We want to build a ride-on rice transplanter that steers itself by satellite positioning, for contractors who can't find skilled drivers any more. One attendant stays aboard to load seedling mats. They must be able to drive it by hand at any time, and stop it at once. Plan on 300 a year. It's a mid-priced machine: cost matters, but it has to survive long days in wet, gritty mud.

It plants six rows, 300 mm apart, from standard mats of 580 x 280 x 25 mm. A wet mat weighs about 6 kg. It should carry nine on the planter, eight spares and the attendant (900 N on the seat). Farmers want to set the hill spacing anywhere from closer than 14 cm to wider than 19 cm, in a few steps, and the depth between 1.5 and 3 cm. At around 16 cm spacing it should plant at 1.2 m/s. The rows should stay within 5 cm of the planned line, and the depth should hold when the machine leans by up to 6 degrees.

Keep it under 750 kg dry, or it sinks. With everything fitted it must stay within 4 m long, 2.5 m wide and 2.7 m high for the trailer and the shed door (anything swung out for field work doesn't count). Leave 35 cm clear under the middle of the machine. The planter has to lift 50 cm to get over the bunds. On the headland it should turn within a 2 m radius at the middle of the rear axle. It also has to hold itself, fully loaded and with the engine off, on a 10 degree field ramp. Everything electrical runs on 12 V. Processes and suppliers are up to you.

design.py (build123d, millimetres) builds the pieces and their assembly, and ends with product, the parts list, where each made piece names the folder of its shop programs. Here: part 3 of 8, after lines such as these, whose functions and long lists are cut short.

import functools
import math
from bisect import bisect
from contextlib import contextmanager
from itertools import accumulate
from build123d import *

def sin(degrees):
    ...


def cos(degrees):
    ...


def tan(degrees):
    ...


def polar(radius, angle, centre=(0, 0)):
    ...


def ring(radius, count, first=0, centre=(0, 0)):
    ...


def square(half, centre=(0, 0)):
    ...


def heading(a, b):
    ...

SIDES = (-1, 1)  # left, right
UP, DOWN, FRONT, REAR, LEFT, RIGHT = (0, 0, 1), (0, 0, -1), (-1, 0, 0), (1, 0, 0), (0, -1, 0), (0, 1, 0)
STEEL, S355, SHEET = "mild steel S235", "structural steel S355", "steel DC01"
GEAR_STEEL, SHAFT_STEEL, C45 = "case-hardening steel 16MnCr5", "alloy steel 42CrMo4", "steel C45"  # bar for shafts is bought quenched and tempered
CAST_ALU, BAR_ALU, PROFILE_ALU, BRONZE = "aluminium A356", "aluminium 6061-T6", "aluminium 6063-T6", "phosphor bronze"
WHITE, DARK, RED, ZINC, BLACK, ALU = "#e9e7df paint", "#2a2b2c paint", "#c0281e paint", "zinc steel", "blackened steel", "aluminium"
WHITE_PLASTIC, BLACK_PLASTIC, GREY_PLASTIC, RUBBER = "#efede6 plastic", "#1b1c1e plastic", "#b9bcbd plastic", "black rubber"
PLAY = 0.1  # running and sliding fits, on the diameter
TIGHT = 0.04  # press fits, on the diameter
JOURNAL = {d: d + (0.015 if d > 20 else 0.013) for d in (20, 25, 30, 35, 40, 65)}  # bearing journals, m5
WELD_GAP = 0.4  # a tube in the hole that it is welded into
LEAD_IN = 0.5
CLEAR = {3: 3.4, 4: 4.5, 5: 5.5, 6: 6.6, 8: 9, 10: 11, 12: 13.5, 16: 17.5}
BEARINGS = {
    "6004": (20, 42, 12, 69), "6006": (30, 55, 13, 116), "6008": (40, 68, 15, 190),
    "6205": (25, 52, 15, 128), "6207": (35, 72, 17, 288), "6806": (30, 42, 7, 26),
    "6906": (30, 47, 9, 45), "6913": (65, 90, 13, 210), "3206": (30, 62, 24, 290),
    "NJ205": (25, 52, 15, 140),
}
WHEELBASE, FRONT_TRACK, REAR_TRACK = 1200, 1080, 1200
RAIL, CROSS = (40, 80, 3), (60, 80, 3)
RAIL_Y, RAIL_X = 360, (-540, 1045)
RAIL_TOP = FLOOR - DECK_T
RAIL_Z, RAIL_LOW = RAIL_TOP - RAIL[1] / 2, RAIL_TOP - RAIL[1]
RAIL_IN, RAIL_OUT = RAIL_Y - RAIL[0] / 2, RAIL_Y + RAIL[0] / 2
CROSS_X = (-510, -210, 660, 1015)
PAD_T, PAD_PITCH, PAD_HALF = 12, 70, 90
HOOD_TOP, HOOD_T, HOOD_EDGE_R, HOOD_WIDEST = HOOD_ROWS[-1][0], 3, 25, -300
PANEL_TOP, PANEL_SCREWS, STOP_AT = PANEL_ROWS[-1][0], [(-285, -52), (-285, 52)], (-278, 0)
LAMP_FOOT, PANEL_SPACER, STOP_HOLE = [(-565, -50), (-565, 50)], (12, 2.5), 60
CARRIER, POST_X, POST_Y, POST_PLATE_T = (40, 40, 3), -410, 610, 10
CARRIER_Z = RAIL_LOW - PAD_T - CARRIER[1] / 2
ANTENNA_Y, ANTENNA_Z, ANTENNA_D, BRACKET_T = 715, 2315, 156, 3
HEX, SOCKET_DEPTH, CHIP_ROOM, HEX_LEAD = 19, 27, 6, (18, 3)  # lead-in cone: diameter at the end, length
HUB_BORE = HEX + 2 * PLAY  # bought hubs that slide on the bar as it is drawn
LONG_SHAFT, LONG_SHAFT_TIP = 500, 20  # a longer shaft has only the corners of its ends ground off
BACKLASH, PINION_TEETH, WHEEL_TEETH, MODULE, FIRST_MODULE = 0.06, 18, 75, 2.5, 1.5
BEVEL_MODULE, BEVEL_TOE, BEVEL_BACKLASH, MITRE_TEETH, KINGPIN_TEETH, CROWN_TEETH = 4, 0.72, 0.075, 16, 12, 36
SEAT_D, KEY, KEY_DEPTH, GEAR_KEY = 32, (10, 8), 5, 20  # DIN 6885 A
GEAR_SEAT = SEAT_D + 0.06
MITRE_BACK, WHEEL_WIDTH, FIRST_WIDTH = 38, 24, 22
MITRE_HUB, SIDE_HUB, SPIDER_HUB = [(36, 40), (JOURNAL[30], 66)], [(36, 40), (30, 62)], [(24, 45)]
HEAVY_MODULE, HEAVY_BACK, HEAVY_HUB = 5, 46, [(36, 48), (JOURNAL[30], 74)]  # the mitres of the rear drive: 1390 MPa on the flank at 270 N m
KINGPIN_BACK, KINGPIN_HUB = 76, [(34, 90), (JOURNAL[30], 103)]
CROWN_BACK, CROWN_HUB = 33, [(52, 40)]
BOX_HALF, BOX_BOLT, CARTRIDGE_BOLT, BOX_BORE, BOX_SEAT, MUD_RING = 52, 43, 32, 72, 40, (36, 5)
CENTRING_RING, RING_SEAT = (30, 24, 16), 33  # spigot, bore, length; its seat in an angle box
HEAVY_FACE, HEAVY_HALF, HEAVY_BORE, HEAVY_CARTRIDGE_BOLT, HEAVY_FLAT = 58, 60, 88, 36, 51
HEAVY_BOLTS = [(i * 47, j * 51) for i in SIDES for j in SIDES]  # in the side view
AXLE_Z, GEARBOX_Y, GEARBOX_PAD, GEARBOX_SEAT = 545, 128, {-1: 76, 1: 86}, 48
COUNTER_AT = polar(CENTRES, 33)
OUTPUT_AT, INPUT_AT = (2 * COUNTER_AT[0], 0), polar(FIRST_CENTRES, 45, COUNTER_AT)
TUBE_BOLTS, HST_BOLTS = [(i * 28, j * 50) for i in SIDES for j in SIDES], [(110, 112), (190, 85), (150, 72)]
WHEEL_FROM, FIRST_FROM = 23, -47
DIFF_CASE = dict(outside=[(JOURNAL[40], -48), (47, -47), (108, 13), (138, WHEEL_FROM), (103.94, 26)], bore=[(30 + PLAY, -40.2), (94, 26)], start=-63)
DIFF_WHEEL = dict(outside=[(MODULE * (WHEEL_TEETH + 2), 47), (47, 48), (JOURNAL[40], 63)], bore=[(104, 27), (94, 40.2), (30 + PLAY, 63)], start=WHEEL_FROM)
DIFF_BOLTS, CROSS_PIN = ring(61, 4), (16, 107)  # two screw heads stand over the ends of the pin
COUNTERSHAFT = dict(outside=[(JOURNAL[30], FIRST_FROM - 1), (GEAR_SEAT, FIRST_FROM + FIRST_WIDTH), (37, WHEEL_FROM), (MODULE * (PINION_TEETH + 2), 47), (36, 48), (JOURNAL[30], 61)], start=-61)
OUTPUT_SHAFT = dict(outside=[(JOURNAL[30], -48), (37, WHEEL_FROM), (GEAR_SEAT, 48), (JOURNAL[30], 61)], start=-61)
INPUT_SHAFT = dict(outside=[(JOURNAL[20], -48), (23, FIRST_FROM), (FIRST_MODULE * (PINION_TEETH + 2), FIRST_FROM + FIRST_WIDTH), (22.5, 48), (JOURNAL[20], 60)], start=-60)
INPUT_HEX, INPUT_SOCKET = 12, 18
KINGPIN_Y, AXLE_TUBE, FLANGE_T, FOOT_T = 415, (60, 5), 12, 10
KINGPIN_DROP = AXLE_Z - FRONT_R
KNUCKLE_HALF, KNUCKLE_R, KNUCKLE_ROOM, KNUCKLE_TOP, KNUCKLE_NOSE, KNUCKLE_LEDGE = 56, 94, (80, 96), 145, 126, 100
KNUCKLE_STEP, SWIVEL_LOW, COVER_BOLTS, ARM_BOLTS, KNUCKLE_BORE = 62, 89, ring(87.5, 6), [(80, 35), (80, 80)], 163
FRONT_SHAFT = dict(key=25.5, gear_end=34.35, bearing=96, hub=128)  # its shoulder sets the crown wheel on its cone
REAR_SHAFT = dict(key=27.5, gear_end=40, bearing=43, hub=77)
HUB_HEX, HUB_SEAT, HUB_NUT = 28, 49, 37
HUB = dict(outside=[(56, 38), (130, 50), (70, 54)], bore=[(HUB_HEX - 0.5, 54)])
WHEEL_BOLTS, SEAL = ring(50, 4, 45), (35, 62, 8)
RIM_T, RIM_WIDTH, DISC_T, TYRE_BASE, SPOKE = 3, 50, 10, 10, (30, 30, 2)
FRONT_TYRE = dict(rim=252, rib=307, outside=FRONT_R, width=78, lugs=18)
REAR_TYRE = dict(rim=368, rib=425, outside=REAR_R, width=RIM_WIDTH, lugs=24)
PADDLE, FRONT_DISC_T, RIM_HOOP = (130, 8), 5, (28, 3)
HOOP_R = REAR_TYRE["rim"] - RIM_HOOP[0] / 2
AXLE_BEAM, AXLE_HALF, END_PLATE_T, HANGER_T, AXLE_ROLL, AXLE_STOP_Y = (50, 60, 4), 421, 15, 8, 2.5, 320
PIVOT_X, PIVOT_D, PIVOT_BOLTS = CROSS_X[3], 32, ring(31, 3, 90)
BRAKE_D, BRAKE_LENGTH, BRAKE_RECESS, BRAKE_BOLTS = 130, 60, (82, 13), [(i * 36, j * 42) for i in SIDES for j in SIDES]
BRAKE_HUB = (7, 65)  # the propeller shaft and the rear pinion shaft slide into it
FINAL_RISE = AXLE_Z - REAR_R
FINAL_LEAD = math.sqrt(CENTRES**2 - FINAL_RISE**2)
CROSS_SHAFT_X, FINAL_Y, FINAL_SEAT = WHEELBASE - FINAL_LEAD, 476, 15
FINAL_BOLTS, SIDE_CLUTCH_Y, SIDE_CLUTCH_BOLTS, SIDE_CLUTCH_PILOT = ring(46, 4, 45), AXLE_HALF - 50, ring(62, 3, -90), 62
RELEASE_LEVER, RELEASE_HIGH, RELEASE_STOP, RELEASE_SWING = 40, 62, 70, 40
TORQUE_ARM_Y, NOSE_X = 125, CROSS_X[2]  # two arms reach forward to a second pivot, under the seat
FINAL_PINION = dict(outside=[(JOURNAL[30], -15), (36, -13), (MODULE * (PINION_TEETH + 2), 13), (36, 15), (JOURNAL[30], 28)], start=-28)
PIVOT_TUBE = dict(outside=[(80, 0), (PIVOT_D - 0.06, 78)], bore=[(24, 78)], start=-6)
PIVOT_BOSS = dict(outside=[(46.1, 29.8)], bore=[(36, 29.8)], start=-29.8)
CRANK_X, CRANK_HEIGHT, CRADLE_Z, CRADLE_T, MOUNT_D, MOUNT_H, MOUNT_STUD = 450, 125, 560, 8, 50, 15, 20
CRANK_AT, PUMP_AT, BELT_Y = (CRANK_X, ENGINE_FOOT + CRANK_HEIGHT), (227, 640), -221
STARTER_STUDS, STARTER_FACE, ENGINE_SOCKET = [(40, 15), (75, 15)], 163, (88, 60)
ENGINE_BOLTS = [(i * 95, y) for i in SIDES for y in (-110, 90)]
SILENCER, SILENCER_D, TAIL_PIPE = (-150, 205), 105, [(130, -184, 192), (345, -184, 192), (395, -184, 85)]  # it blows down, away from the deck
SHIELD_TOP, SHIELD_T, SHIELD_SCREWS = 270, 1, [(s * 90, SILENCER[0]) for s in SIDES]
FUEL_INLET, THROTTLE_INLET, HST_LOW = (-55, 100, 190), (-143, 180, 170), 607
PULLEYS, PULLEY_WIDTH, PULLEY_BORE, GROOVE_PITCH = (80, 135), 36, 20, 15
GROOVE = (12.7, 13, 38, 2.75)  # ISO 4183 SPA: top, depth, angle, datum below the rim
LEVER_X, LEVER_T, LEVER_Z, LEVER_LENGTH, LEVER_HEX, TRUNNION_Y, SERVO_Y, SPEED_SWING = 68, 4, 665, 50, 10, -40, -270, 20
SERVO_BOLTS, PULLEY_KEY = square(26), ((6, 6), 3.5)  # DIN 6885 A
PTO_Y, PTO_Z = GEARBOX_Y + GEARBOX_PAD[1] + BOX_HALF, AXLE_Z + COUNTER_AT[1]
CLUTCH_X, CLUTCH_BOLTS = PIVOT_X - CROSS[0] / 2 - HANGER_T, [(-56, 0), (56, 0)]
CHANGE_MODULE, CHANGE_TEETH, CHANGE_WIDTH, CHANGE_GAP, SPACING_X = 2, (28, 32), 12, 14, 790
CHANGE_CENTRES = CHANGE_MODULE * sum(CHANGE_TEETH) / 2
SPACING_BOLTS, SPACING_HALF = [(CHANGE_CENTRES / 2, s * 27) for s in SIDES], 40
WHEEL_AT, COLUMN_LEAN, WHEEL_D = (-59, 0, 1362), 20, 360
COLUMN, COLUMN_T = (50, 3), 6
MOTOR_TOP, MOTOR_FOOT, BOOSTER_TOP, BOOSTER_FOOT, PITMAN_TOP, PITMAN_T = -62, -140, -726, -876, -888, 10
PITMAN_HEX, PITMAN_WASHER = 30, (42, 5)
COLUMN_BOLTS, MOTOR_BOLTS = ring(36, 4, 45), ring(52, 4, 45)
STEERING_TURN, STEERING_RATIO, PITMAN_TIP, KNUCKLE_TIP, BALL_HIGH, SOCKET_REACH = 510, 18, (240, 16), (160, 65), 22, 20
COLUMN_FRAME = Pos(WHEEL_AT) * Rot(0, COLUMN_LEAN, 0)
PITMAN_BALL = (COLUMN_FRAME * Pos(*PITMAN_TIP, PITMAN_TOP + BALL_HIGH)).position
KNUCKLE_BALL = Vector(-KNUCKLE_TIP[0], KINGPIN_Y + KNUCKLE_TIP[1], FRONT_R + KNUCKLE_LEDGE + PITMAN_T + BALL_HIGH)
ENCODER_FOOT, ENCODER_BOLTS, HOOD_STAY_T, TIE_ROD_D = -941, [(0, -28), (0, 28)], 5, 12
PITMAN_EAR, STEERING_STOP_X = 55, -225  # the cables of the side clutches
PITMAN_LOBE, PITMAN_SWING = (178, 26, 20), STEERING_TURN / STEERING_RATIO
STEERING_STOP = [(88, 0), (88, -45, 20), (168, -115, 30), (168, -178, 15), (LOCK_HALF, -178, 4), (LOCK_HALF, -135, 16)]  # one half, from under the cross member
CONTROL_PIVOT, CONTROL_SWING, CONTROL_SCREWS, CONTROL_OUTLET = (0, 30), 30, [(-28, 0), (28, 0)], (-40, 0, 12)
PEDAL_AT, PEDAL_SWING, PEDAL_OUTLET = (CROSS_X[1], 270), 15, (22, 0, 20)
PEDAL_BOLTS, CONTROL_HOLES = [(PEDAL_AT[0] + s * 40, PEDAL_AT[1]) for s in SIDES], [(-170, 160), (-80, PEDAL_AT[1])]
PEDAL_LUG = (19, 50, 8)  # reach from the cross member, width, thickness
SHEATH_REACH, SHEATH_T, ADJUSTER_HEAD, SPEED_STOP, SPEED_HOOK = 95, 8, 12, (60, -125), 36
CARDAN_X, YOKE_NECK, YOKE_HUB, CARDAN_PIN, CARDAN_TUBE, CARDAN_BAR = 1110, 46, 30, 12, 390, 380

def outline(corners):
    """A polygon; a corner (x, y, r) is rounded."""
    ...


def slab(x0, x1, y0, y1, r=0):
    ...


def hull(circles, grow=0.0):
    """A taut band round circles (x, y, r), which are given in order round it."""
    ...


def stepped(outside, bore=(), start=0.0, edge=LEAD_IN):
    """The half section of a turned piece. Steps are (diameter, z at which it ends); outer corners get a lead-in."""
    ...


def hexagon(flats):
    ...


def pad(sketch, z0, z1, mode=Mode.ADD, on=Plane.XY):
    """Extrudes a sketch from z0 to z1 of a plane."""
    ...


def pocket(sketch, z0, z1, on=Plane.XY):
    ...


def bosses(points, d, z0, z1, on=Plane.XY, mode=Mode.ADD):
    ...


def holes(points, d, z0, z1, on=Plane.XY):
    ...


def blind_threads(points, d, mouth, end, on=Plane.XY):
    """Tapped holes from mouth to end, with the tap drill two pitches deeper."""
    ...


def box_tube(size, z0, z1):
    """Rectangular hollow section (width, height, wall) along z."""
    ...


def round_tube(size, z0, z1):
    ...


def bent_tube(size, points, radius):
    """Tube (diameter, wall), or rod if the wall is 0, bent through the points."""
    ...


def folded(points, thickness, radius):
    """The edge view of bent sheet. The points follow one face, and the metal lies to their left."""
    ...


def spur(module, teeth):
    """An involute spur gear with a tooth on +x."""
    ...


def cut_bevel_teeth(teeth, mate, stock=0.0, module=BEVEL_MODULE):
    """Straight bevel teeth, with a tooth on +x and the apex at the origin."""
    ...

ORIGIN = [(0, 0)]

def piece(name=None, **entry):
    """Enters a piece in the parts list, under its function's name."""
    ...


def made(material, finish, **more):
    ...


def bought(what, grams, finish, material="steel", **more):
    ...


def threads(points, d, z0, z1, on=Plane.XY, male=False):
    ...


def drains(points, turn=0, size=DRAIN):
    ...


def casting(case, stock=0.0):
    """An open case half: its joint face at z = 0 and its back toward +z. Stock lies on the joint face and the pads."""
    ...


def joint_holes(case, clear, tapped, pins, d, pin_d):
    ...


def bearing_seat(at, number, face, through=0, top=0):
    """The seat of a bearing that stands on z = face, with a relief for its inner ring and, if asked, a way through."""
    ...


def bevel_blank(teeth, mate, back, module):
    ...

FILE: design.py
def bevel_gear(teeth, mate, back, hub, module=BEVEL_MODULE):
    revolve(bevel_blank(teeth, mate, back, module), Axis.Z)
    cut_bevel_teeth(teeth, mate, module=module)
    revolve(stepped(hub, start=back - 2), Axis.Z)


def keyway_floor(bore, key, depth):
    return bore / 2 - depth + key[1] + 0.3


def keyway(bore, z0, z1, key=KEY, depth=KEY_DEPTH):
    pocket(slab(0, keyway_floor(bore, key, depth), -key[0] / 2, key[0] / 2), z0, z1)


def key_seat(middle, length):
    pocket(drains([(0, middle)], 90, (length, KEY[0])), SEAT_D / 2 - KEY_DEPTH, SEAT_D, Plane.YZ)


def broach_pilot(flats):
    return math.floor(2 * flats - 0.5) / 2


def hex_socket(flats, mouth, depth):
    """A broached blind hexagon, with room for the chips below it."""
    pocket(hexagon(flats), mouth, mouth + depth)
    holes(ORIGIN, broach_pilot(flats), mouth, mouth + depth + math.copysign(CHIP_ROOM, depth))


def hob(module, teeth, z0, z1):
    """Cuts the tooth gaps into a turned blank."""
    with BuildSketch(mode=Mode.PRIVATE) as gaps:
        Circle(module * (teeth + 6) / 2)
        add(spur(module, teeth), mode=Mode.SUBTRACT)
    pocket(gaps.sketch, z0, z1)


@made(GEAR_STEEL, "steel")
def make_mitre_gear():
    with BuildPart() as part:
        bevel_gear(MITRE_TEETH, MITRE_TEETH, MITRE_BACK, MITRE_HUB)
        pocket(hexagon(HEX - TIGHT), 0, MITRE_HUB[-1][1])
    return part.part


def heavy_mitre(flats):
    with BuildPart() as part:
        bevel_gear(MITRE_TEETH, MITRE_TEETH, HEAVY_BACK, HEAVY_HUB, HEAVY_MODULE)
        pocket(hexagon(flats), 0, HEAVY_HUB[-1][1])
    return part.part


@made(GEAR_STEEL, "steel")
def make_heavy_mitre_gear():
    return heavy_mitre(HEX - TIGHT)


@made(GEAR_STEEL, "steel")
def make_cross_shaft_gear():
    return heavy_mitre(HEX + PLAY)


@made(GEAR_STEEL, "steel")
def make_side_gear():
    with BuildPart() as part:
        bevel_gear(MITRE_TEETH, MITRE_TEETH, MITRE_BACK, SIDE_HUB)
        pocket(hexagon(HEX + PLAY), 0, SIDE_HUB[-1][1])
    return part.part


@made(GEAR_STEEL, "steel")
def make_spider_gear():
    with BuildPart() as part:
        bevel_gear(MITRE_TEETH, MITRE_TEETH, MITRE_BACK, SPIDER_HUB)
        holes(ORIGIN, CROSS_PIN[0] + PLAY, 0, SPIDER_HUB[-1][1])
    return part.part


@made(GEAR_STEEL, "steel")
def make_kingpin_pinion():
    with BuildPart() as part:
        bevel_gear(KINGPIN_TEETH, CROWN_TEETH, KINGPIN_BACK, KINGPIN_HUB)
        hex_socket(HEX + PLAY, KINGPIN_HUB[-1][1], -SOCKET_DEPTH)
    return part.part


@made(GEAR_STEEL, "steel")
def make_crown_wheel():
    with BuildPart() as part:
        bevel_gear(CROWN_TEETH, KINGPIN_TEETH, CROWN_BACK, CROWN_HUB)
        holes(ORIGIN, SEAT_D, 0, CROWN_HUB[-1][1])
        keyway(SEAT_D, 0, CROWN_HUB[-1][1])
    return part.part


# ---- Spur gears and their shafts
@made(C45, "steel")
def make_differential_case():
    with BuildPart() as part:
        revolve(stepped(**DIFF_CASE), Axis.Z)
        holes(DIFF_BOLTS, CLEAR[8], 13, WHEEL_FROM)
        holes(ORIGIN, CROSS_PIN[0], -60, 60, Plane.YZ)
    return part.part


@made(GEAR_STEEL, "steel")
def make_cross_pin():
    with BuildPart() as part:
        revolve(stepped([(CROSS_PIN[0] + 0.02, CROSS_PIN[1])]), Axis.Z)
    return part.part


@made(GEAR_STEEL, "steel")
def make_differential_wheel():
    with BuildPart() as part:
        revolve(stepped(**DIFF_WHEEL, edge=0), Axis.Z)
        hob(MODULE, WHEEL_TEETH, WHEEL_FROM, WHEEL_FROM + WHEEL_WIDTH)
        holes(DIFF_BOLTS, 8, WHEEL_FROM, WHEEL_FROM + WHEEL_WIDTH)
        lead_in(part)
    return part.part


def lead_in(part):
    """Chamfers the round edges at both ends of a gear shaft or bore."""
    rounds = part.edges().filter_by(lambda edge: edge.geom_type == GeomType.CIRCLE and edge.is_closed and edge.radius > 7).group_by(Axis.Z)
    chamfer(rounds[0] + rounds[-1], LEAD_IN)


def plain_wheel(module, width):
    with BuildPart() as part:
        pad(spur(module, WHEEL_TEETH), 0, width)
        holes(ORIGIN, SEAT_D, 0, width)
        lead_in(part)
        keyway(SEAT_D, 0, width)
    return part.part


@made(GEAR_STEEL, "steel")
def make_final_gear():
    return plain_wheel(MODULE, WHEEL_WIDTH)


@made(GEAR_STEEL, "steel")
def make_first_gear():
    return plain_wheel(FIRST_MODULE, FIRST_WIDTH)


def toothed(sizes):
    """The ends of a shaft's largest step, which is its pinion."""
    steps = sizes["outside"]
    k = steps.index(max(steps))
    return steps[k - 1][1] if k else sizes["start"], steps[k][1]


def pinion_shaft(sizes, module, teeth=PINION_TEETH):
    revolve(stepped(**sizes, edge=0), Axis.Z)
    hob(module, teeth, *toothed(sizes))


@made(GEAR_STEEL, "steel")
def make_countershaft():
    with BuildPart() as part:
        pinion_shaft(COUNTERSHAFT, MODULE)
        lead_in(part)
        key_seat(FIRST_FROM + FIRST_WIDTH / 2, GEAR_KEY)
        hex_socket(HEX + PLAY, -COUNTERSHAFT["start"], -SOCKET_DEPTH)
    return part.part


@made(GEAR_STEEL, "steel")
def make_input_pinion():
    with BuildPart() as part:
        pinion_shaft(INPUT_SHAFT, FIRST_MODULE)
        lead_in(part)
        hex_socket(INPUT_HEX + PLAY, INPUT_SHAFT["start"], INPUT_SOCKET)
    return part.part


@made(GEAR_STEEL, "steel")
def make_final_pinion():
    with BuildPart() as part:
        pinion_shaft(FINAL_PINION, MODULE)
        lead_in(part)
        pocket(hexagon(HEX - TIGHT), FINAL_PINION["start"], -FINAL_PINION["start"])
    return part.part


@made(SHAFT_STEEL, "steel")
def make_output_shaft():
    with BuildPart() as part:
        revolve(stepped(**OUTPUT_SHAFT), Axis.Z)
        key_seat(WHEEL_FROM + WHEEL_WIDTH / 2, GEAR_KEY)
        hex_socket(HEX + PLAY, OUTPUT_SHAFT["start"], SOCKET_DEPTH)
    return part.part


def wheel_shaft(key, gear_end, bearing, hub):
    end = hub + HUB_SEAT
    with BuildPart() as part:
        revolve(stepped([(JOURNAL[25], 15), (GEAR_SEAT, gear_end), (42, bearing), (JOURNAL[35], hub), (SEAT_D, end), (16, end + 5), (20, end + HUB_NUT)]), Axis.Z)
        key_seat(key, GEAR_KEY)
        mill_hexagon(HUB_HEX, hub, end)
    return part.part


@made(SHAFT_STEEL, BLACK)
def make_front_wheel_shaft():
    return wheel_shaft(**FRONT_SHAFT)


@made(SHAFT_STEEL, BLACK)
def make_rear_wheel_shaft():
    return wheel_shaft(**REAR_SHAFT)


@bought(f"parallel key DIN 6885 A 10x8x{GEAR_KEY}", 11, "steel")
def make_gear_key():
    with BuildPart() as part:
        pad(drains(ORIGIN, 90, (GEAR_KEY, KEY[0])), SEAT_D / 2 - KEY_DEPTH, SEAT_D / 2 - KEY_DEPTH + KEY[1], on=Plane.YZ)
    return part.part


@bought("multi-lip mud seal 35x62x8, steel case", 35, RUBBER, "rubber NBR")
def make_mud_seal():
    with BuildPart() as part:
        revolve(stepped([SEAL[1:]], [(SEAL[0], SEAL[2])]), Axis.Z)
    return part.part


@made("rubber NBR", RUBBER)
def make_mud_ring():
    """It grips a hexagon shaft, and wipes the back of the angle box that the shaft leaves."""
    with BuildPart() as part:
        bosses(ORIGIN, MUD_RING[0], 0, MUD_RING[1])
        pocket(hexagon(HEX - 0.5), 0, MUD_RING[1])
    return part.part


def hex_shaft(z0, z1):
    r, cone = (LONG_SHAFT_TIP if z1 - z0 > LONG_SHAFT else HEX_LEAD[0]) / 2, HEX_LEAD[1]
    with BuildPart() as part:
        pad(hexagon(HEX), z0, z1)
        revolve(Plane.XZ * outline([(0, z0), (r, z0), (r + cone, z0 + cone), (r + cone, z1 - cone), (r, z1), (0, z1)]), Axis.Z, mode=Mode.INTERSECT)
    return part.part


QUILL = (27, 65)  # the stretch of a mitre gear that a shaft fills


@made(SHAFT_STEEL, BLACK)
def make_left_half_shaft():
    return hex_shaft(QUILL[0] - KINGPIN_Y - GEARBOX_Y, QUILL[1])


@made(SHAFT_STEEL, BLACK)
def make_right_half_shaft():
    return hex_shaft(QUILL[0] - KINGPIN_Y + GEARBOX_Y, QUILL[1])


@made(SHAFT_STEEL, BLACK)
def make_kingpin_shaft():
    return hex_shaft(QUILL[0], KINGPIN_DROP - KINGPIN_HUB[-1][1] + SOCKET_DEPTH - 1)


@made(SHAFT_STEEL, BLACK)
def make_takeoff_shaft():
    return hex_shaft(-92, QUILL[1])


@made(SHAFT_STEEL, BLACK)
def make_propeller_shaft():
    return hex_shaft(QUILL[0], CLUTCH_X - BRAKE_HUB[1] + SOCKET_DEPTH - OUTPUT_AT[0])


@made(SHAFT_STEEL, BLACK)
def make_rear_pinion_shaft():
    return hex_shaft(QUILL[0], CROSS_SHAFT_X - CLUTCH_X + BRAKE_HUB[0] + SOCKET_DEPTH)


@made(SHAFT_STEEL, BLACK)
def make_planter_line_shaft():
    return hex_shaft(QUILL[0], SPACING_X - CHANGE_GAP / 2 - COUNTER_AT[0])


@made(SHAFT_STEEL, BLACK)
def make_rear_cross_shaft():
    return hex_shaft(0.3 - SIDE_CLUTCH_Y, SIDE_CLUTCH_Y - 0.3)


@made(SHAFT_STEEL, BLACK)
def make_final_stub_shaft():
    return hex_shaft(SIDE_CLUTCH_Y - FINAL_Y, 26)


# Springs hold both clutches shut, so the brake and the transmission hold both rear wheels. Past half lock the steering opens the inner one only
SIDE_CLUTCH = "spring-engaged multi-disc side clutch 650 N m with release lever and hexagon bores"
SIDE_CLUTCH_FOOT, SIDE_CLUTCH_FLANGE = AXLE_HALF - SIDE_CLUTCH_Y, 8
UPRIGHT = Plane((0, 0, 0), REAR, RIGHT)


@bought(SIDE_CLUTCH, 1300, DARK, CAST_ALU)
def make_side_clutch_housing():
    foot, flange = SIDE_CLUTCH_FOOT, SIDE_CLUTCH_FOOT - SIDE_CLUTCH_FLANGE
    with BuildPart() as part:
        revolve(stepped([(104, flange), (142, foot), (SIDE_CLUTCH_PILOT - 2 * PLAY, foot + 6)], [(40.2, -25.1), (80.2, 25.1), (40.2, foot + 6)], -RELEASE_LEVER - 6), Axis.Z)
        bosses(ORIGIN, 28, 45, RELEASE_HIGH - 3.2, UPRIGHT)
        holes(ORIGIN, 14.2, 42, RELEASE_HIGH, UPRIGHT)
        holes(ORIGIN, 18.2, 42, 46.2, UPRIGHT)
        pad(slab(-RELEASE_STOP, RELEASE_STOP, 45, RELEASE_HIGH + 7), -RELEASE_LEVER - 5, 5 - RELEASE_LEVER)
        pocket(slab(6 - RELEASE_STOP, RELEASE_STOP - 6, 53, 80), -RELEASE_LEVER - 5, 5 - RELEASE_LEVER)
        holes([(RELEASE_HIGH, -RELEASE_LEVER)], 3, -RELEASE_STOP, RELEASE_STOP, Plane.YZ)
        holes(SIDE_CLUTCH_BOLTS, CLEAR[8], flange, foot)
    return part.part


@bought(SIDE_CLUTCH, 2100, "steel")
def make_side_clutch():
    with BuildPart() as part:
        revolve(stepped([(40, -25), (80, 25), (40, 46)], start=-46), Axis.Z)
        pocket(hexagon(HUB_BORE), -46, 46)
    return part.part


@bought(SIDE_CLUTCH, 70, ZINC)
def make_side_clutch_lever():
    with BuildPart() as part:
        pad(hull([(0, 0, 11), (0, RELEASE_LEVER, 6)]), RELEASE_HIGH - 3, RELEASE_HIGH + 2, on=UPRIGHT)
        bosses(ORIGIN, 14, 46, RELEASE_HIGH, UPRIGHT)
        bosses(ORIGIN, 18, 42.1, 46.1, UPRIGHT)
        holes([(0, RELEASE_LEVER)], 6, 50, RELEASE_HIGH + 2, UPRIGHT)
    return part.part


# ---- Axle tubes and beam
def axle_tube(side):
    with BuildPart() as part:
        round_tube(AXLE_TUBE, side * GEARBOX_Y + GEARBOX_PAD[side] + FLANGE_T, KINGPIN_Y - BOX_HALF - FLANGE_T)
    return part.part


@made(S355, DARK)
def make_left_axle_tube():
    return axle_tube(-1)


@made(S355, DARK)
def make_right_axle_tube():
    return axle_tube(1)


@made(S355, DARK)
def make_axle_inner_flange():
    with BuildPart() as part:
        pad(slab(-42, 42, -64, 64, 12), 0, FLANGE_T)
        holes(ORIGIN, 40, 0, FLANGE_T)
        holes(TUBE_BOLTS, CLEAR[8], 0, FLANGE_T)
    return part.part

@made(S355, DARK)
def make_axle_outer_flange():
    with BuildPart() as part:
        pad(slab(-56, 56, -56, RAIL_LOW - PAD_T - FOOT_T - AXLE_Z, 3), 0, FLANGE_T)
        holes(ORIGIN, 40, 0, FLANGE_T)
        holes(square(BOX_BOLT), 8, 0, FLANGE_T)
    return part.part


@made(S355, DARK)
def make_axle_foot():
    with BuildPart() as part:
        pad(slab(-PAD_HALF, PAD_HALF, -18, 18, 6), -FOOT_T, 0)
        holes([(s * PAD_PITCH, 0) for s in SIDES], CLEAR[10], -FOOT_T, 0)
    return part.part


def pivot_beam(half):
    with BuildPart() as part:
        box_tube(AXLE_BEAM, -half, half)
        holes(ORIGIN, PIVOT_BOSS["outside"][0][0] + WELD_GAP, -AXLE_BEAM[0], AXLE_BEAM[0], Plane.YZ)
    return part.part


@made(S355, DARK)
def make_axle_beam():
    return pivot_beam(AXLE_HALF)


@made(S355, DARK)
def make_axle_nose():
    return pivot_beam(TORQUE_ARM_Y + AXLE_BEAM[0] / 2)


@made(S355, DARK)
def make_torque_arm():
    with BuildPart() as part:
        box_tube(AXLE_BEAM, NOSE_X + AXLE_BEAM[0] / 2, PIVOT_X - AXLE_BEAM[0] / 2)
    return part.part


@made(S355, DARK)
def make_pivot_boss():
    with BuildPart() as part:
        revolve(stepped(**PIVOT_BOSS), Axis.Z)
    return part.part


@bought("wrapped bronze bush 32x36x25", 45, "brass", BRONZE)
def make_pivot_bush():
    with BuildPart() as part:
        revolve(stepped([(36, 25)], [(PIVOT_D + 0.04, 25)]), Axis.Z)
    return part.part


@made(SHAFT_STEEL, BLACK)
def make_pivot_tube():
    with BuildPart() as part:
        revolve(stepped(**PIVOT_TUBE), Axis.Z)
        holes(PIVOT_BOLTS, CLEAR[6], PIVOT_TUBE["start"], 0)
    return part.part


@made(STEEL, DARK)
def make_axle_hanger():
    with BuildPart() as part:
        pad(outline([(-48, -54, 12), (48, -54, 12), (48, 155, 4), (-48, 155, 4)]), 0, HANGER_T)
        holes(ORIGIN, PIVOT_D + 0.2, 0, HANGER_T)
        holes(PIVOT_BOLTS, 6, 0, HANGER_T)
        holes(BRAKE_BOLTS, 8, 0, HANGER_T)
    return part.part


@made(STEEL, DARK)
def make_axle_stop():
    low = (AXLE_STOP_Y + SPOKE[0] / 2) * tan(AXLE_ROLL) + AXLE_BEAM[1] / 2 / cos(AXLE_ROLL)
    with BuildPart() as part:
        box_tube(SPOKE, low, RAIL_LOW - AXLE_Z)
    return part.part


@made(S355, DARK)
def make_rear_box_lug():
    neck = PIVOT_X + AXLE_BEAM[0] / 2 - CROSS_SHAFT_X
    with BuildPart() as part:
        x, z = HEAVY_FACE + 2, HEAVY_HALF + 4
        pad(outline([(neck, -24), (-x, -z, 10), (x, -z, 10), (x, z, 10), (-x, z, 10), (neck, 24)]), 0, FLANGE_T)
        holes(ORIGIN, 40, 0, FLANGE_T)
        holes(HEAVY_BOLTS, 8, 0, FLANGE_T)
    return part.part


@made(S355, DARK)
def make_axle_end_plate():
    pinion = (-FINAL_LEAD, FINAL_RISE)
    with BuildPart() as part:
        for end in ((0, 0, 64), (PIVOT_X - WHEELBASE, FINAL_RISE, 46)):
            pad(hull([end, (*pinion, 72)]), 0, END_PLATE_T)
        holes([pinion], SIDE_CLUTCH_PILOT, 0, END_PLATE_T)
        holes([(pinion[0] + x, pinion[1] + z) for x, z in SIDE_CLUTCH_BOLTS], 8, 0, END_PLATE_T)
        holes([(PIVOT_X - WHEELBASE, FINAL_RISE)], CLEAR[10], 0, END_PLATE_T)
        holes(ring(math.hypot(*FINAL_BOLTS[0]), 4, 45 + heading((0, 0), pinion)), CLEAR[10], 0, END_PLATE_T)
    return part.part


BRAKE = "spring-applied multi-disc brake 470 N m, released by oil through its 12 V 24 W valve and its cable-worked pedal valve"


@bought(BRAKE, 4600, BLACK)
def make_brake_body():
    with BuildPart() as part:
        revolve(stepped([(BRAKE_D, BRAKE_LENGTH)], [BRAKE_RECESS, (40.4, BRAKE_LENGTH)], edge=2), Axis.Z)
        holes(BRAKE_BOLTS, CLEAR[8], 0, BRAKE_LENGTH)
        pad(slab(-10, 10, 55, 68), 26, 46)
    return part.part


@bought(BRAKE, 300, "steel")
def make_brake_hub():
    with BuildPart() as part:
        bosses(ORIGIN, 40, *BRAKE_HUB)
        pocket(hexagon(HUB_BORE), *BRAKE_HUB)
    return part.part


# The planting clutch turns once a pick, so its stop parks the rotors as drawn, both claws clear of mud and mat; in reverse it runs free
CLUTCH = "one-way wrap-spring planting clutch with one stop a turn, solenoid 12 V 30 W, slipping at 60 N m"


@bought(CLUTCH, 1300, BLACK)
def make_clutch_field():
    with BuildPart() as part:
        pad(hull([(*CLUTCH_BOLTS[0], 11), (0, -20, 24), (*CLUTCH_BOLTS[1], 11), (0, 20, 24)]), 0, 8)
        bosses(ORIGIN, 90, 0, 40)
        pad(slab(-10, 10, 40, 62), 16, 36)
        holes(ORIGIN, 40.4, 0, 40)
        holes(CLUTCH_BOLTS, CLEAR[8], 0, 8)
    return part.part


@bought(CLUTCH, 600, "steel")
def make_clutch_rotor():
    with BuildPart() as part:
        revolve(stepped([(40, 40.2), (90, 52), (36, 82)], start=40), Axis.Z)
        pocket(hexagon(HEX - TIGHT), 51.8, 82)
    return part.part


@bought(CLUTCH, 600, "steel")
def make_clutch_armature():
    with BuildPart() as part:
        bosses(ORIGIN, 40, 0.2, 40)
        pad(hexagon(HEX), CLUTCH_X - CARDAN_X + YOKE_NECK + 2, 1)
    return part.part


@made(STEEL, DARK)
def make_clutch_bracket():
    with BuildPart() as part:
        pad(slab(-70, 70, -30, 95, 8), 0, HANGER_T)
        holes(ORIGIN, 28, 0, HANGER_T)
        holes(CLUTCH_BOLTS, 8, 0, HANGER_T)
    return part.part


# ---- Change gears for the hill spacing. The front half of their case slides forward on the shaft, and the gears come off between the shafts' ends
SPACING_CASE = dict(plan=[(0, 0, 43), (CHANGE_CENTRES, 0, 43)], wall=5, room=21, depth=26, lip=12, lip_t=8, top=SPACING_HALF, bosses=[],
                    pads=[[(0, 0, 30), (*SPACING_BOLTS[0], 10), (CHANGE_CENTRES, 0, 30), (*SPACING_BOLTS[1], 10)]])


@made(CAST_ALU, ALU)
def make_spacing_case_half():
    case = SPACING_CASE
    screws, pins = case_screws(case)
    with BuildPart() as part:
        add(casting(case))
        bearing_seat((0, 0), "6906", case["room"], 24, SPACING_HALF)
        bearing_seat((CHANGE_CENTRES, 0), "6906", case["room"])
        blind_threads(SPACING_BOLTS, 8, SPACING_HALF, SPACING_HALF - 14)
        joint_holes(case, screws, [(x, -y) for x, y in screws], pins, 5, 5)
    return part.part


def change_gear(teeth):
    with BuildPart() as part:
        flat_piece(spur(CHANGE_MODULE, teeth), CHANGE_WIDTH)
        pocket(hexagon(HEX + PLAY), -CHANGE_WIDTH, CHANGE_WIDTH)
    return part.part


@made(GEAR_STEEL, "steel")
def make_small_change_gear():
    return change_gear(CHANGE_TEETH[0])


@made(GEAR_STEEL, "steel")
def make_large_change_gear():
    return change_gear(CHANGE_TEETH[1])


@made("free-cutting steel 11SMnPb30", "steel")
def make_change_gear_sleeve():
    return hexagon_sleeve(CHANGE_GAP / 2 + CHANGE_WIDTH, SPACING_CASE["room"])


@made("acetal (POM)", WHITE_PLASTIC)
def make_change_gear_spacer():
    """It sits on the lay shaft, and is wide enough to keep all four gears on."""
    half = CHANGE_GAP / 2 - PLAY
    with BuildPart() as part:
        revolve(stepped([(72, half)], [(22.5, half)], -half), Axis.Z)
    return part.part


@made(SHAFT_STEEL, BLACK)
def make_lay_shaft():
    half = SPACING_CASE["room"] + BEARINGS["6906"][2] + 0.7
    return hex_shaft(-half, half)


@made(SHAFT_STEEL, BLACK)
def make_clutch_shaft():
    return hex_shaft(CHANGE_GAP / 2, CLUTCH_X - 52 - SPACING_X)


@made(S355, DARK)
def make_spacing_bracket():
    rail, top = RAIL_Y - PTO_Y, RAIL_LOW - PAD_T - FOOT_T - PTO_Z
    with BuildPart() as part:
        flat_piece(outline([(-40, -48, 8), (rail + 14, -48, 20), (rail + 14, top), (rail - 14, top), (45, -20, 10), (-40, -20, 8)]), HANGER_T, ([(y, -down) for down, y in SPACING_BOLTS], CLEAR[8]))
    return part.part


# ---- Wheels
@made(C45, DARK)
def make_wheel_hub():
    with BuildPart() as part:
        revolve(stepped(**HUB), Axis.Z)
        pocket(hexagon(HUB_HEX - TIGHT / 2), 0, 54)
        holes(WHEEL_BOLTS, 10, 38, 50)
    return part.part


def rim_band(inside):
    with BuildPart() as part:
        round_tube((2 * (inside + RIM_T), RIM_T), -RIM_WIDTH / 2, RIM_WIDTH / 2)
    return part.part


@made(STEEL, DARK)
def make_front_rim():
    return rim_band(FRONT_TYRE["rim"])


@made(STEEL, DARK)
def make_rear_rim():
    return rim_band(REAR_TYRE["rim"])


@made(S355, DARK)
def make_rim_hoop():  # it carries the rim from spoke to spoke: 66 MPa under 2.5 kN
    d, wall = RIM_HOOP
    with BuildPart() as part:
        revolve(Plane.XZ * (hull([(HOOP_R, 0, d / 2)]) - hull([(HOOP_R, 0, d / 2 - wall)])), Axis.Z)
    return part.part


def wheel_centre(thickness):
    holes(ORIGIN, HUB["outside"][-1][0] + WELD_GAP, 0, thickness)
    holes(WHEEL_BOLTS, CLEAR[10], 0, thickness)


@made(S355, DARK)
def make_front_disc():
    with BuildPart() as part:
        bosses(ORIGIN, 2 * FRONT_TYRE["rim"] - WELD_GAP, 0, FRONT_DISC_T)
        holes(ring(170, 6), 90, 0, FRONT_DISC_T)
        wheel_centre(FRONT_DISC_T)
    return part.part


@made(S355, DARK)
def make_rear_wheel_plate():
    with BuildPart() as part:
        pad(hull([(*p, 35) for p in ring(190, 3)]), 0, DISC_T)
        wheel_centre(DISC_T)
    return part.part


@made(STEEL, DARK)
def make_spoke():
    with BuildPart() as part:
        box_tube(SPOKE, 75, math.sqrt((HOOP_R - RIM_HOOP[0] / 2)**2 - (SPOKE[1] / 2)**2))
    return part.part


def tyre(rim, rib, outside, width, lugs, paddles=0):
    inside = rim + RIM_T
    base = inside + TYRE_BASE

    def lug(k, tip):
        return Rot(0, 0, 360 * k / lugs) * outline([(base - 4, -12), (tip, -8), (tip, 8), (base - 4, 12)])

    with BuildPart() as part:
        half = RIM_WIDTH / 2
        revolve(Plane.XZ * outline([(inside, -half), (base, -half), (base + 10, -11), (rib, -10, 6), (rib, 10, 6), (base + 10, 11), (base, half), (inside, half)]), Axis.Z)
        pad(Sketch([lug(k, outside).face() for k in range(lugs)]), -width / 2, width / 2)
        if paddles:
            pad(Sketch([lug(k, rib).face() for k in range(0, lugs, lugs // paddles)]), -PADDLE[0] / 2, PADDLE[0] / 2)
        bosses(ORIGIN, 2 * outside, -PADDLE[0], PADDLE[0], mode=Mode.INTERSECT)
    return part.part


@made("rubber NR", RUBBER)
def make_front_tyre():
    return tyre(**FRONT_TYRE)


@made("rubber NR", RUBBER)
def make_rear_tyre():
    return tyre(**REAR_TYRE, paddles=PADDLE[1])


# ---- Engine, belts and hydrostatic transmission
ENGINE = "air-cooled petrol V-twin engine 614 cc 13.5 kW with silencer, one cable for throttle and choke, 12 V starter and 20 A charging coil"
HST = "hydrostatic unit: 18 cc piston pump and hydraulic motor, with oil tank and auxiliary gear pump"


@made(STEEL, DARK)
def make_engine_cradle():
    with BuildPart() as part:
        pad(folded([(-RAIL_IN, RAIL_TOP - 15), (-RAIL_IN, CRADLE_Z), (RAIL_IN, CRADLE_Z), (RAIL_IN, RAIL_TOP - 15)], CRADLE_T, 12), -120, 120, on=Plane.YZ)
        pocket(slab(-55, 55, -200, 200, 20), CRADLE_Z, CRADLE_Z + CRADLE_T)
        pocket(drains(ENGINE_BOLTS, size=(30, CLEAR[8])), CRADLE_Z, CRADLE_Z + CRADLE_T)  # the slots tension the belts
    return part.part


@bought(f"rubber bobbin mount {MOUNT_D} x {MOUNT_H}, 60 Shore A, with two M8 studs", 100, RUBBER, threads=threads(ORIGIN, 8, 0, -MOUNT_STUD, male=True) + threads(ORIGIN, 8, MOUNT_H, MOUNT_H + 24, male=True))
def make_engine_mount():
    with BuildPart() as part:
        revolve(stepped([(8, 0), (MOUNT_D, MOUNT_H), (8, MOUNT_H + 24)], start=-MOUNT_STUD), Axis.Z)
    return part.part


@bought(ENGINE, 41000, "#77797a paint", CAST_ALU, threads=threads(STARTER_STUDS, 6, STARTER_FACE, STARTER_FACE + 10, Plane.YZ, male=True) + threads(SHIELD_SCREWS, 6, SHIELD_TOP, SHIELD_TOP - 12))
def make_engine():
    with BuildPart() as part:
        pad(slab(-112, 112, -130, 110, 12), -CRANK_HEIGHT, 12 - CRANK_HEIGHT)
        holes(ENGINE_BOLTS, CLEAR[8], -CRANK_HEIGHT, 12 - CRANK_HEIGHT)
        pad(outline([(-68, -115), (68, -115), (68, -50, 20), (105, 10, 30), (55, 100, 30), (-55, 100, 30), (-105, 10, 30), (-68, -50, 20)]), -130, 165, on=Plane.XZ)
        for s in SIDES:
            barrel = Plane((0, 12 * s, 0), RIGHT, (s * sin(30), 0, cos(30)))
            bosses(ORIGIN, 90, 60, 205, barrel)
            for z in range(110, 200, 15):
                pad(slab(-62, 62, -56, 56, 15), z, z + 5, on=barrel)
            pad(slab(-58, 58, -48, 48, 20), 200, 255, on=barrel)
        pad(hull([(0, 0, 112), (88, 170, 55), (-88, 170, 55)]), -225, -130, on=Plane.XZ)
        holes(ORIGIN, 180, -225, -219, Plane.XZ)
        pad(slab(-55, 55, -60, 140, 25), 95, 268)
        bosses([SILENCER], SILENCER_D, -140, 140, Plane.YZ)
        bosses(SHIELD_SCREWS, 14, SILENCER[1], SHIELD_TOP)
        holes(SHIELD_SCREWS, 6, SHIELD_TOP - 12, SHIELD_TOP)
        bosses([(s * 115, 205) for s in SIDES], 30, 30, 150, Plane.XZ)
        bent_tube((28, 0), TAIL_PIPE, 45)
        bosses([(125, 15)], 70, -125, 20, Plane.XZ)
        bosses(STARTER_STUDS, 16, 150, STARTER_FACE, Plane.YZ)
        bosses(STARTER_STUDS, 6, STARTER_FACE, STARTER_FACE + 10, Plane.YZ)
        bosses([ENGINE_SOCKET], 22, -228, -219, Plane.XZ)
        bosses(ORIGIN, 70, 165, 190, Plane.XZ)
        holes(ORIGIN, 28.2, 100, 190, Plane.XZ)
    return part.part


@made("stainless steel 304", "stainless steel")
def make_heat_shield():
    """With air on both sides, it stands between the silencer and the engine cover."""
    outer, inner = (SILENCER[0] + s * (SILENCER_D / 2 + 12.5) for s in SIDES)
    with BuildPart() as part:
        pad(folded([(outer, SHIELD_TOP - 130), (outer, SHIELD_TOP), (inner, SHIELD_TOP), (inner, SHIELD_TOP - 35)], SHIELD_T, 3), -150, 128, on=Plane.YZ)
        holes(SHIELD_SCREWS, CLEAR[6], SHIELD_TOP, SHIELD_TOP + SHIELD_T)
    return part.part


def pulley_shaft(inside):
    """A keyed shaft end that stands in its unit from z = inside and carries a pulley about z = 0."""
    half = PULLEY_WIDTH / 2
    with BuildPart() as part:
        revolve(stepped([(28, -half), (PULLEY_BORE - 0.03, half - 1)], start=inside), Axis.Z)
        pad(slab(0, PULLEY_BORE / 2 + 2.5, -3, 3), 1 - half, half - 3)
        holes(ORIGIN, 8, -half, half)
    return part.part


@bought(ENGINE, 550, "steel", threads=threads(ORIGIN, 8, PULLEY_WIDTH / 2 - 1, -PULLEY_WIDTH / 2))
def make_crankshaft():
    return pulley_shaft(BELT_Y + 100.2)


def groove_half(depth):
    return GROOVE[0] / 2 - depth * tan(GROOVE[2] / 2)


def pulley(datum):
    rim, half = datum / 2 + GROOVE[3], PULLEY_WIDTH / 2
    with BuildPart() as part:
        revolve(stepped([(2 * rim, half)], [(PULLEY_BORE, half)], -half), Axis.Z)
        groove = [(rim - depth, s * groove_half(depth)) for s, depth in ((-1, 0), (-1, GROOVE[1]), (1, GROOVE[1]), (1, 0))]
        for s in SIDES:
            revolve(Pos(0, 0, s * GROOVE_PITCH / 2) * (Plane.XZ * outline(groove)), Axis.Z, mode=Mode.SUBTRACT)
        keyway(PULLEY_BORE, -half, half, *PULLEY_KEY)
    return part.part


@made(C45, BLACK)
def make_engine_pulley():
    return pulley(PULLEYS[0])


@made(C45, BLACK)
def make_pump_pulley():
    return pulley(PULLEYS[1])


@bought("cogged wedge belt XPA 807", 90, RUBBER, "rubber CR")
def make_drive_belt():
    wheels = [(*at, d / 2 + GROOVE[3]) for at, d in zip((CRANK_AT, PUMP_AT), PULLEYS)]
    high = 10
    with BuildPart() as part:
        pad(hull(wheels), -groove_half(0), groove_half(0))
        rows = [(-groove_half(0), 0), (-groove_half(high), -high), (groove_half(high), -high), (groove_half(0), 0)]
        loft([Pos(0, 0, z) * hull(wheels, grow + 0.02) for z, grow in rows], ruled=True, mode=Mode.SUBTRACT)
    return part.part


@bought(HST, 11000, "#77797a paint", CAST_ALU)
def make_hydrostatic_unit():
    face = GEARBOX_PAD[-1] - GEARBOX_Y
    inlet = (INPUT_AT[0], AXLE_Z + INPUT_AT[1])
    with BuildPart() as part:
        pad(slab(88, 275, HST_LOW, 706, 12), face, face + 126, on=Plane.XZ)
        bosses([inlet], CENTRING_RING[0] - TIGHT, face - 6, face, Plane.XZ)
        bosses([PUMP_AT], 56, face + 126, 190, Plane.XZ)
        holes([(x, AXLE_Z + z) for x, z in HST_BOLTS], CLEAR[8], face, face + 126, Plane.XZ)
        holes([inlet], 20.2, face - 6, face + 40, Plane.XZ)
        holes([inlet], 30.2, face + 29.8, face + 40, Plane.XZ)
        holes([PUMP_AT], 28.2, 100, 190, Plane.XZ)
        holes([(TRUNNION_Y, LEVER_Z)], 16.2, 88, 100, Plane.YZ)
    return part.part


@bought(HST, 700, "steel", threads=threads(ORIGIN, 8, PULLEY_WIDTH / 2 - 1, -PULLEY_WIDTH / 2))
def make_pump_shaft():
    return pulley_shaft(BELT_Y + 100.2)


@bought(HST, 140, "steel")
def make_hydraulic_motor_shaft():
    face = -GEARBOX_PAD[-1]
    with BuildPart() as part:
        revolve(stepped([(30, face - 30), (20, face + 10)], start=face - 39.8), Axis.Z)
        pad(hexagon(INPUT_HEX), face + 10, INPUT_SHAFT["start"] + INPUT_SOCKET - 1)
    return part.part


def lever_shaft(inside):
    with BuildPart() as part:
        bosses(ORIGIN, 16, inside, 0)
        pad(hexagon(LEVER_HEX), 0, LEVER_T - 0.5)
        holes(ORIGIN, 5, -9, LEVER_T)
    return part.part


@bought(HST, 45, "steel", threads=threads(ORIGIN, 5, LEVER_T - 0.5, -9))
def make_swash_trunnion():
    return lever_shaft(LEVER_X + LEVER_T - 99.8)


SERVO = "sealed CAN servo 12 V 30 W, 6 N m, with absolute encoder; it yields to the hand lever"


@bought(SERVO, 900, BLACK_PLASTIC, BAR_ALU, threads=threads(SERVO_BOLTS, 5, -12, -24))
def make_speed_servo():
    with BuildPart() as part:
        pad(slab(-35, 35, -35, 35, 8), -90, -12)
        pad(slab(-10, 10, -10, 10), -104, -90)
        holes(SERVO_BOLTS, 5, -24, -12)
        holes(ORIGIN, 16.2, -30, -12)
    return part.part


@bought(SERVO, 60, "steel", threads=threads(ORIGIN, 5, LEVER_T - 0.5, -9))
def make_servo_shaft():
    return lever_shaft(-29.8)


@made(STEEL, DARK)
def make_servo_bracket():
    with BuildPart() as part:
        pad(outline([(-RAIL_IN - SERVO_Y, -24), (-36, -36, 6), (36, -36, 6), (36, 36, 6), (-RAIL_IN - SERVO_Y, 36)]), -12, -8)
        holes(ORIGIN, 22, -12, -8)
        holes(SERVO_BOLTS, CLEAR[5], -12, -8)
    return part.part


@made(STEEL, ZINC)
def make_speed_lever():
    with BuildPart() as part:
        pad(hull([(0, 0, 12), (0, -LEVER_LENGTH, 9)]), 0, LEVER_T)
        pocket(hexagon(LEVER_HEX + 2 * PLAY), 0, LEVER_T)
        holes([(0, -LEVER_LENGTH)], 8, 0, LEVER_T)
        holes([(0, -SPEED_HOOK)], 5, 0, LEVER_T)
    return part.part


@made(STEEL, ZINC)
def make_speed_link():
    ends = [(0, 0), (TRUNNION_Y - SERVO_Y, 0)]
    with BuildPart() as part:
        pad(hull([(*end, 9) for end in ends]), 0, LEVER_T)
        holes(ends, 8.3, 0, LEVER_T)
    return part.part


@made(BRONZE, BRONZE)
def make_speed_link_pin():
    with BuildPart() as part:
        revolve(stepped([(8 + TIGHT, 2 * LEVER_T + 0.5), (13, 2 * LEVER_T + 3)]), Axis.Z)
    return part.part


# ---- Steering
BOOSTER = f"hydraulic steering booster with planetary reducer {STEERING_RATIO}:1"
MOTOR = "hollow-shaft steering motor 12 V, 7 N m, with CAN driver and encoder"
BALL_JOINT = "ball joint M12 with M10 stud"


@made(STEEL, DARK)
def make_booster_plate():
    reach = (CROSS_X[1] - CROSS[0] / 2 - (COLUMN_FRAME * Pos(0, 0, BOOSTER_TOP + COLUMN_T)).position.X) / cos(COLUMN_LEAN)
    with BuildPart() as part:
        pad(outline([(-46, -48, 30), (reach, -90), (reach, 90), (-46, 48, 30)]), 0, COLUMN_T)
        holes(ORIGIN, 40, 0, COLUMN_T)
        holes(COLUMN_BOLTS, CLEAR[8], 0, COLUMN_T)
    return part.part


@bought(BOOSTER, 4500, DARK, "cast iron", threads=threads(COLUMN_BOLTS, 8, BOOSTER_TOP, BOOSTER_TOP - 18))
def make_steering_booster():
    with BuildPart() as part:
        revolve(stepped([(80, BOOSTER_TOP - 24), (90, BOOSTER_TOP)], [(32.2, BOOSTER_TOP)], BOOSTER_FOOT, 2), Axis.Z)
        pad(slab(-25, 25, -60, -35), BOOSTER_TOP - 75, BOOSTER_TOP - 35)
        holes(COLUMN_BOLTS, 8, BOOSTER_TOP - 18, BOOSTER_TOP)
    return part.part


@bought(BOOSTER, 400, "steel")
def make_booster_input():
    with BuildPart() as part:
        bosses(ORIGIN, 32, BOOSTER_TOP - 80, BOOSTER_TOP)
        pocket(hexagon(HEX - TIGHT), BOOSTER_TOP - SOCKET_DEPTH, BOOSTER_TOP)
    return part.part


@bought(BOOSTER, 600, "steel", threads=threads(ORIGIN, 8, PITMAN_TOP - PITMAN_T + 1, PITMAN_TOP + 12))
def make_booster_output():
    with BuildPart() as part:
        bosses(ORIGIN, 32, PITMAN_TOP, BOOSTER_TOP - 80.2)
        bosses(ORIGIN, PITMAN_WASHER[0], PITMAN_TOP, BOOSTER_FOOT - 1)
        pad(hexagon(PITMAN_HEX), PITMAN_TOP - PITMAN_T + 1, PITMAN_TOP)
        holes(ORIGIN, 8, PITMAN_TOP - PITMAN_T, PITMAN_TOP + 12)
    return part.part


@made(S355, DARK)
def make_pitman_arm():
    tips = [(PITMAN_TIP[0], s * PITMAN_TIP[1]) for s in SIDES]
    with BuildPart() as part:
        pad(hull([(0, 0, 30), *((*tip, 17) for tip in tips)]), -PITMAN_T, 0)
        pad(hull([(0, s * PITMAN_EAR, 11) for s in SIDES]), -PITMAN_T, 0)
        pad(hull([(PITMAN_LOBE[0], s * PITMAN_LOBE[1], PITMAN_LOBE[2]) for s in SIDES]), -PITMAN_T, 0)
        holes([(0, s * PITMAN_EAR) for s in SIDES], 8, -PITMAN_T, 0)
        pocket(hexagon(PITMAN_HEX + 2 * PLAY), -PITMAN_T, 0)
        holes(tips, 10 + 2 * PLAY, -PITMAN_T, 0)
    return part.part


@made(STEEL, DARK)
def make_steering_stop():  # it also holds the sheaths of the side clutches' cables
    with BuildPart() as part:
        pad(outline(STEERING_STOP + [(-y, *rest) for y, *rest in STEERING_STOP[::-1]]), -SHEATH_T, 0)
        holes([(s * PITMAN_EAR, -SHEATH_REACH) for s in SIDES], 6, -SHEATH_T, 0)
    return part.part


@made(S355, ZINC)
def make_pitman_washer():
    with BuildPart() as part:
        bosses(ORIGIN, PITMAN_WASHER[0], 0, PITMAN_WASHER[1])
        holes(ORIGIN, CLEAR[8], 0, PITMAN_WASHER[1])
    return part.part


@made(S355, DARK)
def make_steering_arm():
    bolts = [(x, z - KNUCKLE_HALF) for x, z in ARM_BOLTS]
    with BuildPart() as part:
        pad(hull([(*bolts[0], 15), (*KNUCKLE_TIP, 17), (*bolts[1], 15)]), -PITMAN_T / 2, PITMAN_T / 2)
        holes(bolts, CLEAR[8], -PITMAN_T, PITMAN_T)
        holes([KNUCKLE_TIP], 10 + 2 * PLAY, -PITMAN_T, PITMAN_T)
    return part.part


@bought(BALL_JOINT, 50, ZINC, threads=threads(ORIGIN, 10, -8, -23, male=True))
def make_ball_stud():
    with BuildPart() as part:
        revolve(stepped([(10, 0), (8, BALL_HIGH)], start=-23, edge=0), Axis.Z)
        pad(hexagon(17), 0, 6)
        with Locations((0, 0, BALL_HIGH)):
            Sphere(9)
    return part.part


@bought(BALL_JOINT, 48, ZINC, threads=threads(ORIGIN, 12, SOCKET_REACH + 20, SOCKET_REACH - 3, Plane.YZ))
def make_ball_socket():
    with BuildPart() as part:
        bosses(ORIGIN, 27, -4, 4)
        pad(slab(0, 16, -7, 7), -4, 4)
        bosses(ORIGIN, 17, 14, SOCKET_REACH + 20, Plane.YZ)
        holes(ORIGIN, 12, SOCKET_REACH - 3, SOCKET_REACH + 20, Plane.YZ)
        Sphere(9 + PLAY, mode=Mode.SUBTRACT)
    return part.part


@piece("Thin nut M12", bought="ISO4035 M12")
def make_thin_nut():
    with BuildPart() as part:
        pad(hexagon(18), 0, 6)
        holes(ORIGIN, TIE_ROD_D, 0, 6)
    return part.part


@made(C45, ZINC)
def make_tie_rod():
    with BuildPart() as part:
        bosses(ORIGIN, TIE_ROD_D, SOCKET_REACH, (KNUCKLE_BALL - PITMAN_BALL).length - SOCKET_REACH)
    return part.part


@made(STEEL, DARK)
def make_encoder_guard():
    under = CARRIER_Z - CARRIER[1] / 2
    near, far = ((COLUMN_FRAME * Pos(x, 0, ENCODER_FOOT)).position for x in (-72, 35))
    with BuildPart() as part:
        pad(folded([(far.X, far.Z), (near.X, near.Z), (near.X, under - BRACKET_T), (POST_X + 12, under - BRACKET_T)], BRACKET_T, 4), -45, 45, on=Plane.XZ)
        holes([(POST_X, y) for _, y in ENCODER_BOLTS], CLEAR[5], under - BRACKET_T, under)
        holes(ENCODER_BOLTS, CLEAR[5], ENCODER_FOOT - BRACKET_T, ENCODER_FOOT, Plane(COLUMN_FRAME))
    return part.part


ENCODER = "contactless absolute angle encoder 5 V with its magnet"


@bought(ENCODER, 80, BLACK_PLASTIC, "PA6-GF30", threads=threads(ENCODER_BOLTS, 5, 0, 12))
def make_steering_encoder():
    with BuildPart() as part:
        pad(hull([(*ENCODER_BOLTS[0], 8), (0.1, 0, 20), (*ENCODER_BOLTS[1], 8), (-0.1, 0, 20)]), 0, 12)
        bosses(ORIGIN, 38, 12, 25)
        pad(slab(10, 34, -11, 11), 3, 19)
        holes(ENCODER_BOLTS, 5, 0, 12)
    return part.part


@piece(bought="MAGNET 12x3")
def make_encoder_magnet():
    with BuildPart() as part:
        bosses(ORIGIN, 12, 0, 3)
    return part.part


@made(STEEL, DARK)
def make_column_tube():
    with BuildPart() as part:
        round_tube(COLUMN, BOOSTER_TOP + 2 * COLUMN_T, MOTOR_FOOT - COLUMN_T)
    return part.part


def column_flange(d, bolts):
    with BuildPart() as part:
        bosses(ORIGIN, d, 0, COLUMN_T)
        holes(ORIGIN, 30, 0, COLUMN_T)
        holes(bolts, CLEAR[8], 0, COLUMN_T)
    return part.part


@made(STEEL, DARK)
def make_column_foot():
    return column_flange(96, COLUMN_BOLTS)


@made(STEEL, DARK)
def make_motor_flange():
    return column_flange(130, MOTOR_BOLTS)


@made(STEEL, DARK)
def make_hood_stay():
    low = HOOD_TOP - HOOD_T - HOOD_STAY_T
    column = WHEEL_AT[0] - (WHEEL_AT[2] - low) * tan(COLUMN_LEAN)
    saddle = (COLUMN[0] + PLAY) / 2
    with BuildPart() as part:
        pad(outline([(column, -31), (column, 31), (-265, 70, 15), (-325, 70, 15), (-325, -70, 15), (-265, -70, 15)]), low, low + HOOD_STAY_T)
        with BuildSketch(Plane.XY.offset(low)):
            with Locations((column, 0)):
                Ellipse(saddle / cos(COLUMN_LEAN), saddle)
        extrude(amount=HOOD_STAY_T, mode=Mode.SUBTRACT)
        holes([STOP_AT], STOP_HOLE, low, HOOD_TOP)
        holes(PANEL_SCREWS, 6, low, HOOD_TOP)
    return part.part


@bought(MOTOR, 3300, "#1b1c1e paint", BAR_ALU, threads=threads(MOTOR_BOLTS, 8, MOTOR_FOOT, MOTOR_FOOT + 18))
def make_steering_motor():
    with BuildPart() as part:
        revolve(stepped([(140, MOTOR_FOOT + 12), (170, MOTOR_TOP - 12), (150, MOTOR_TOP)], [(50.2, MOTOR_TOP)], MOTOR_FOOT, 4), Axis.Z)
        pad(slab(-12, 12, 80, 100), MOTOR_FOOT + 22, MOTOR_FOOT + 46)
        holes(MOTOR_BOLTS, 8, MOTOR_FOOT, MOTOR_FOOT + 18)
    return part.part


@bought(MOTOR, 1200, "steel")
def make_steering_rotor():
    with BuildPart() as part:
        bosses(ORIGIN, 50, MOTOR_FOOT + 0.5, MOTOR_TOP + 4)
        pocket(hexagon(HUB_BORE), MOTOR_FOOT, 0)
    return part.part


@made(C45, BLACK)
def make_steering_shaft():
    with BuildPart() as part:
        pad(hexagon(HEX), BOOSTER_TOP - SOCKET_DEPTH, -30)
        blind_threads(ORIGIN, 8, -30, -48)
    return part.part


@bought("three-spoke steering wheel 360, foam over steel", 1300, BLACK_PLASTIC)
def make_steering_wheel():
    with BuildPart() as part:
        revolve(stepped([(60, -46), (84, -16)], start=MOTOR_TOP + 4, edge=4), Axis.Z)
        for angle in (0, 115, 245):
            spoke = Plane((*polar(30, angle), -32), (*polar(1, angle + 90), 0), (*polar(WHEEL_D / 2 - 44, angle), 32))
            pad(drains(ORIGIN, size=(32, 12)), 0, 138, on=spoke)
        revolve(Plane.XZ.rotated((0, 0, 180)) * hull([(WHEEL_D / 2 - 14, 0, 14)]), Axis.Z)
        pocket(hexagon(HUB_BORE), MOTOR_TOP, -30)
        holes(ORIGIN, CLEAR[8], -30, 0)
        holes(ORIGIN, 24, -25, 0)
    return part.part


# ---- Driver's controls and cable fittings
CONTROL, PEDAL = "hand control lever with friction brake, for a push-pull cable", "brake pedal with return spring, for a Bowden cable"


def lever_gate(swing):
    """The slot in which a lever swings, and the seat of its axle."""
    pocket(hull([(*CONTROL_PIVOT, 5), *((*polar(80, 90 + s * swing, CONTROL_PIVOT), 5) for s in SIDES)]), -4.1, 4.1, Plane.XZ)
    holes([CONTROL_PIVOT], 12 + PLAY, -9.1, 9.1, Plane.XZ)


def lever_stem(tip):
    pad(hull([(*CONTROL_PIVOT, 5), (*tip, 5)]), -4, 4, on=Plane.XZ)
    bosses([CONTROL_PIVOT], 12, -9, 9, Plane.XZ)


@bought(CONTROL, 220, BLACK_PLASTIC, CAST_ALU, threads=threads(CONTROL_SCREWS, 6, 0, 14))
def make_control_head():
    half = -CONTROL_OUTLET[0]
    with BuildPart() as part:
        pad(outline([(-half, 0), (half, 0), (half, 58, 25), (-half, 58, 25)]), -12, 12, on=Plane.XZ)
        lever_gate(CONTROL_SWING)
        holes(CONTROL_SCREWS, 6, 0, 14)
    return part.part


@bought(CONTROL, 90, BLACK_PLASTIC)
def make_control_lever():
    tip = polar(120, 90, CONTROL_PIVOT)
    with BuildPart() as part:
        lever_stem(tip)
        revolve(stepped([(26, tip[1] + 12)], start=tip[1] - 24, edge=4), Axis.Z)
    return part.part


@bought(PEDAL, 480, DARK)
def make_pedal_base():
    with BuildPart() as part:
        pad(slab(-50, 50, -25, 25, 6), 0, 4)
        pad(slab(-PEDAL_OUTLET[0], PEDAL_OUTLET[0], -12, 12, 3), 4, 55)
        lever_gate(PEDAL_SWING)
        holes([(x - PEDAL_AT[0], 0) for x, _ in PEDAL_BOLTS], CLEAR[6], 0, 4)
    return part.part


@bought(PEDAL, 260, BLACK)
def make_brake_pedal():
    tip = polar(85, 90 - PEDAL_SWING, CONTROL_PIVOT)
    with BuildPart() as part:
        lever_stem(tip)
        pad(drains([tip], -50, (60, 11)), -40, 40, on=Plane.XZ)
    return part.part

@made(STEEL, DARK)
def make_pedal_lug():
    """One on each side of the cross member takes a bolt of the pedal, under the deck."""
    (reach, wide, thickness), face = PEDAL_LUG, CROSS[0] / 2
    with BuildPart() as part:
        pad(outline([(face, -wide / 2), (face + reach, -wide / 2, 6), (face + reach, wide / 2, 6), (face, wide / 2)]), -thickness, 0)
        holes([(PEDAL_BOLTS[1][0] - PEDAL_AT[0], 0)], CLEAR[6], -thickness, 0)
    return part.part
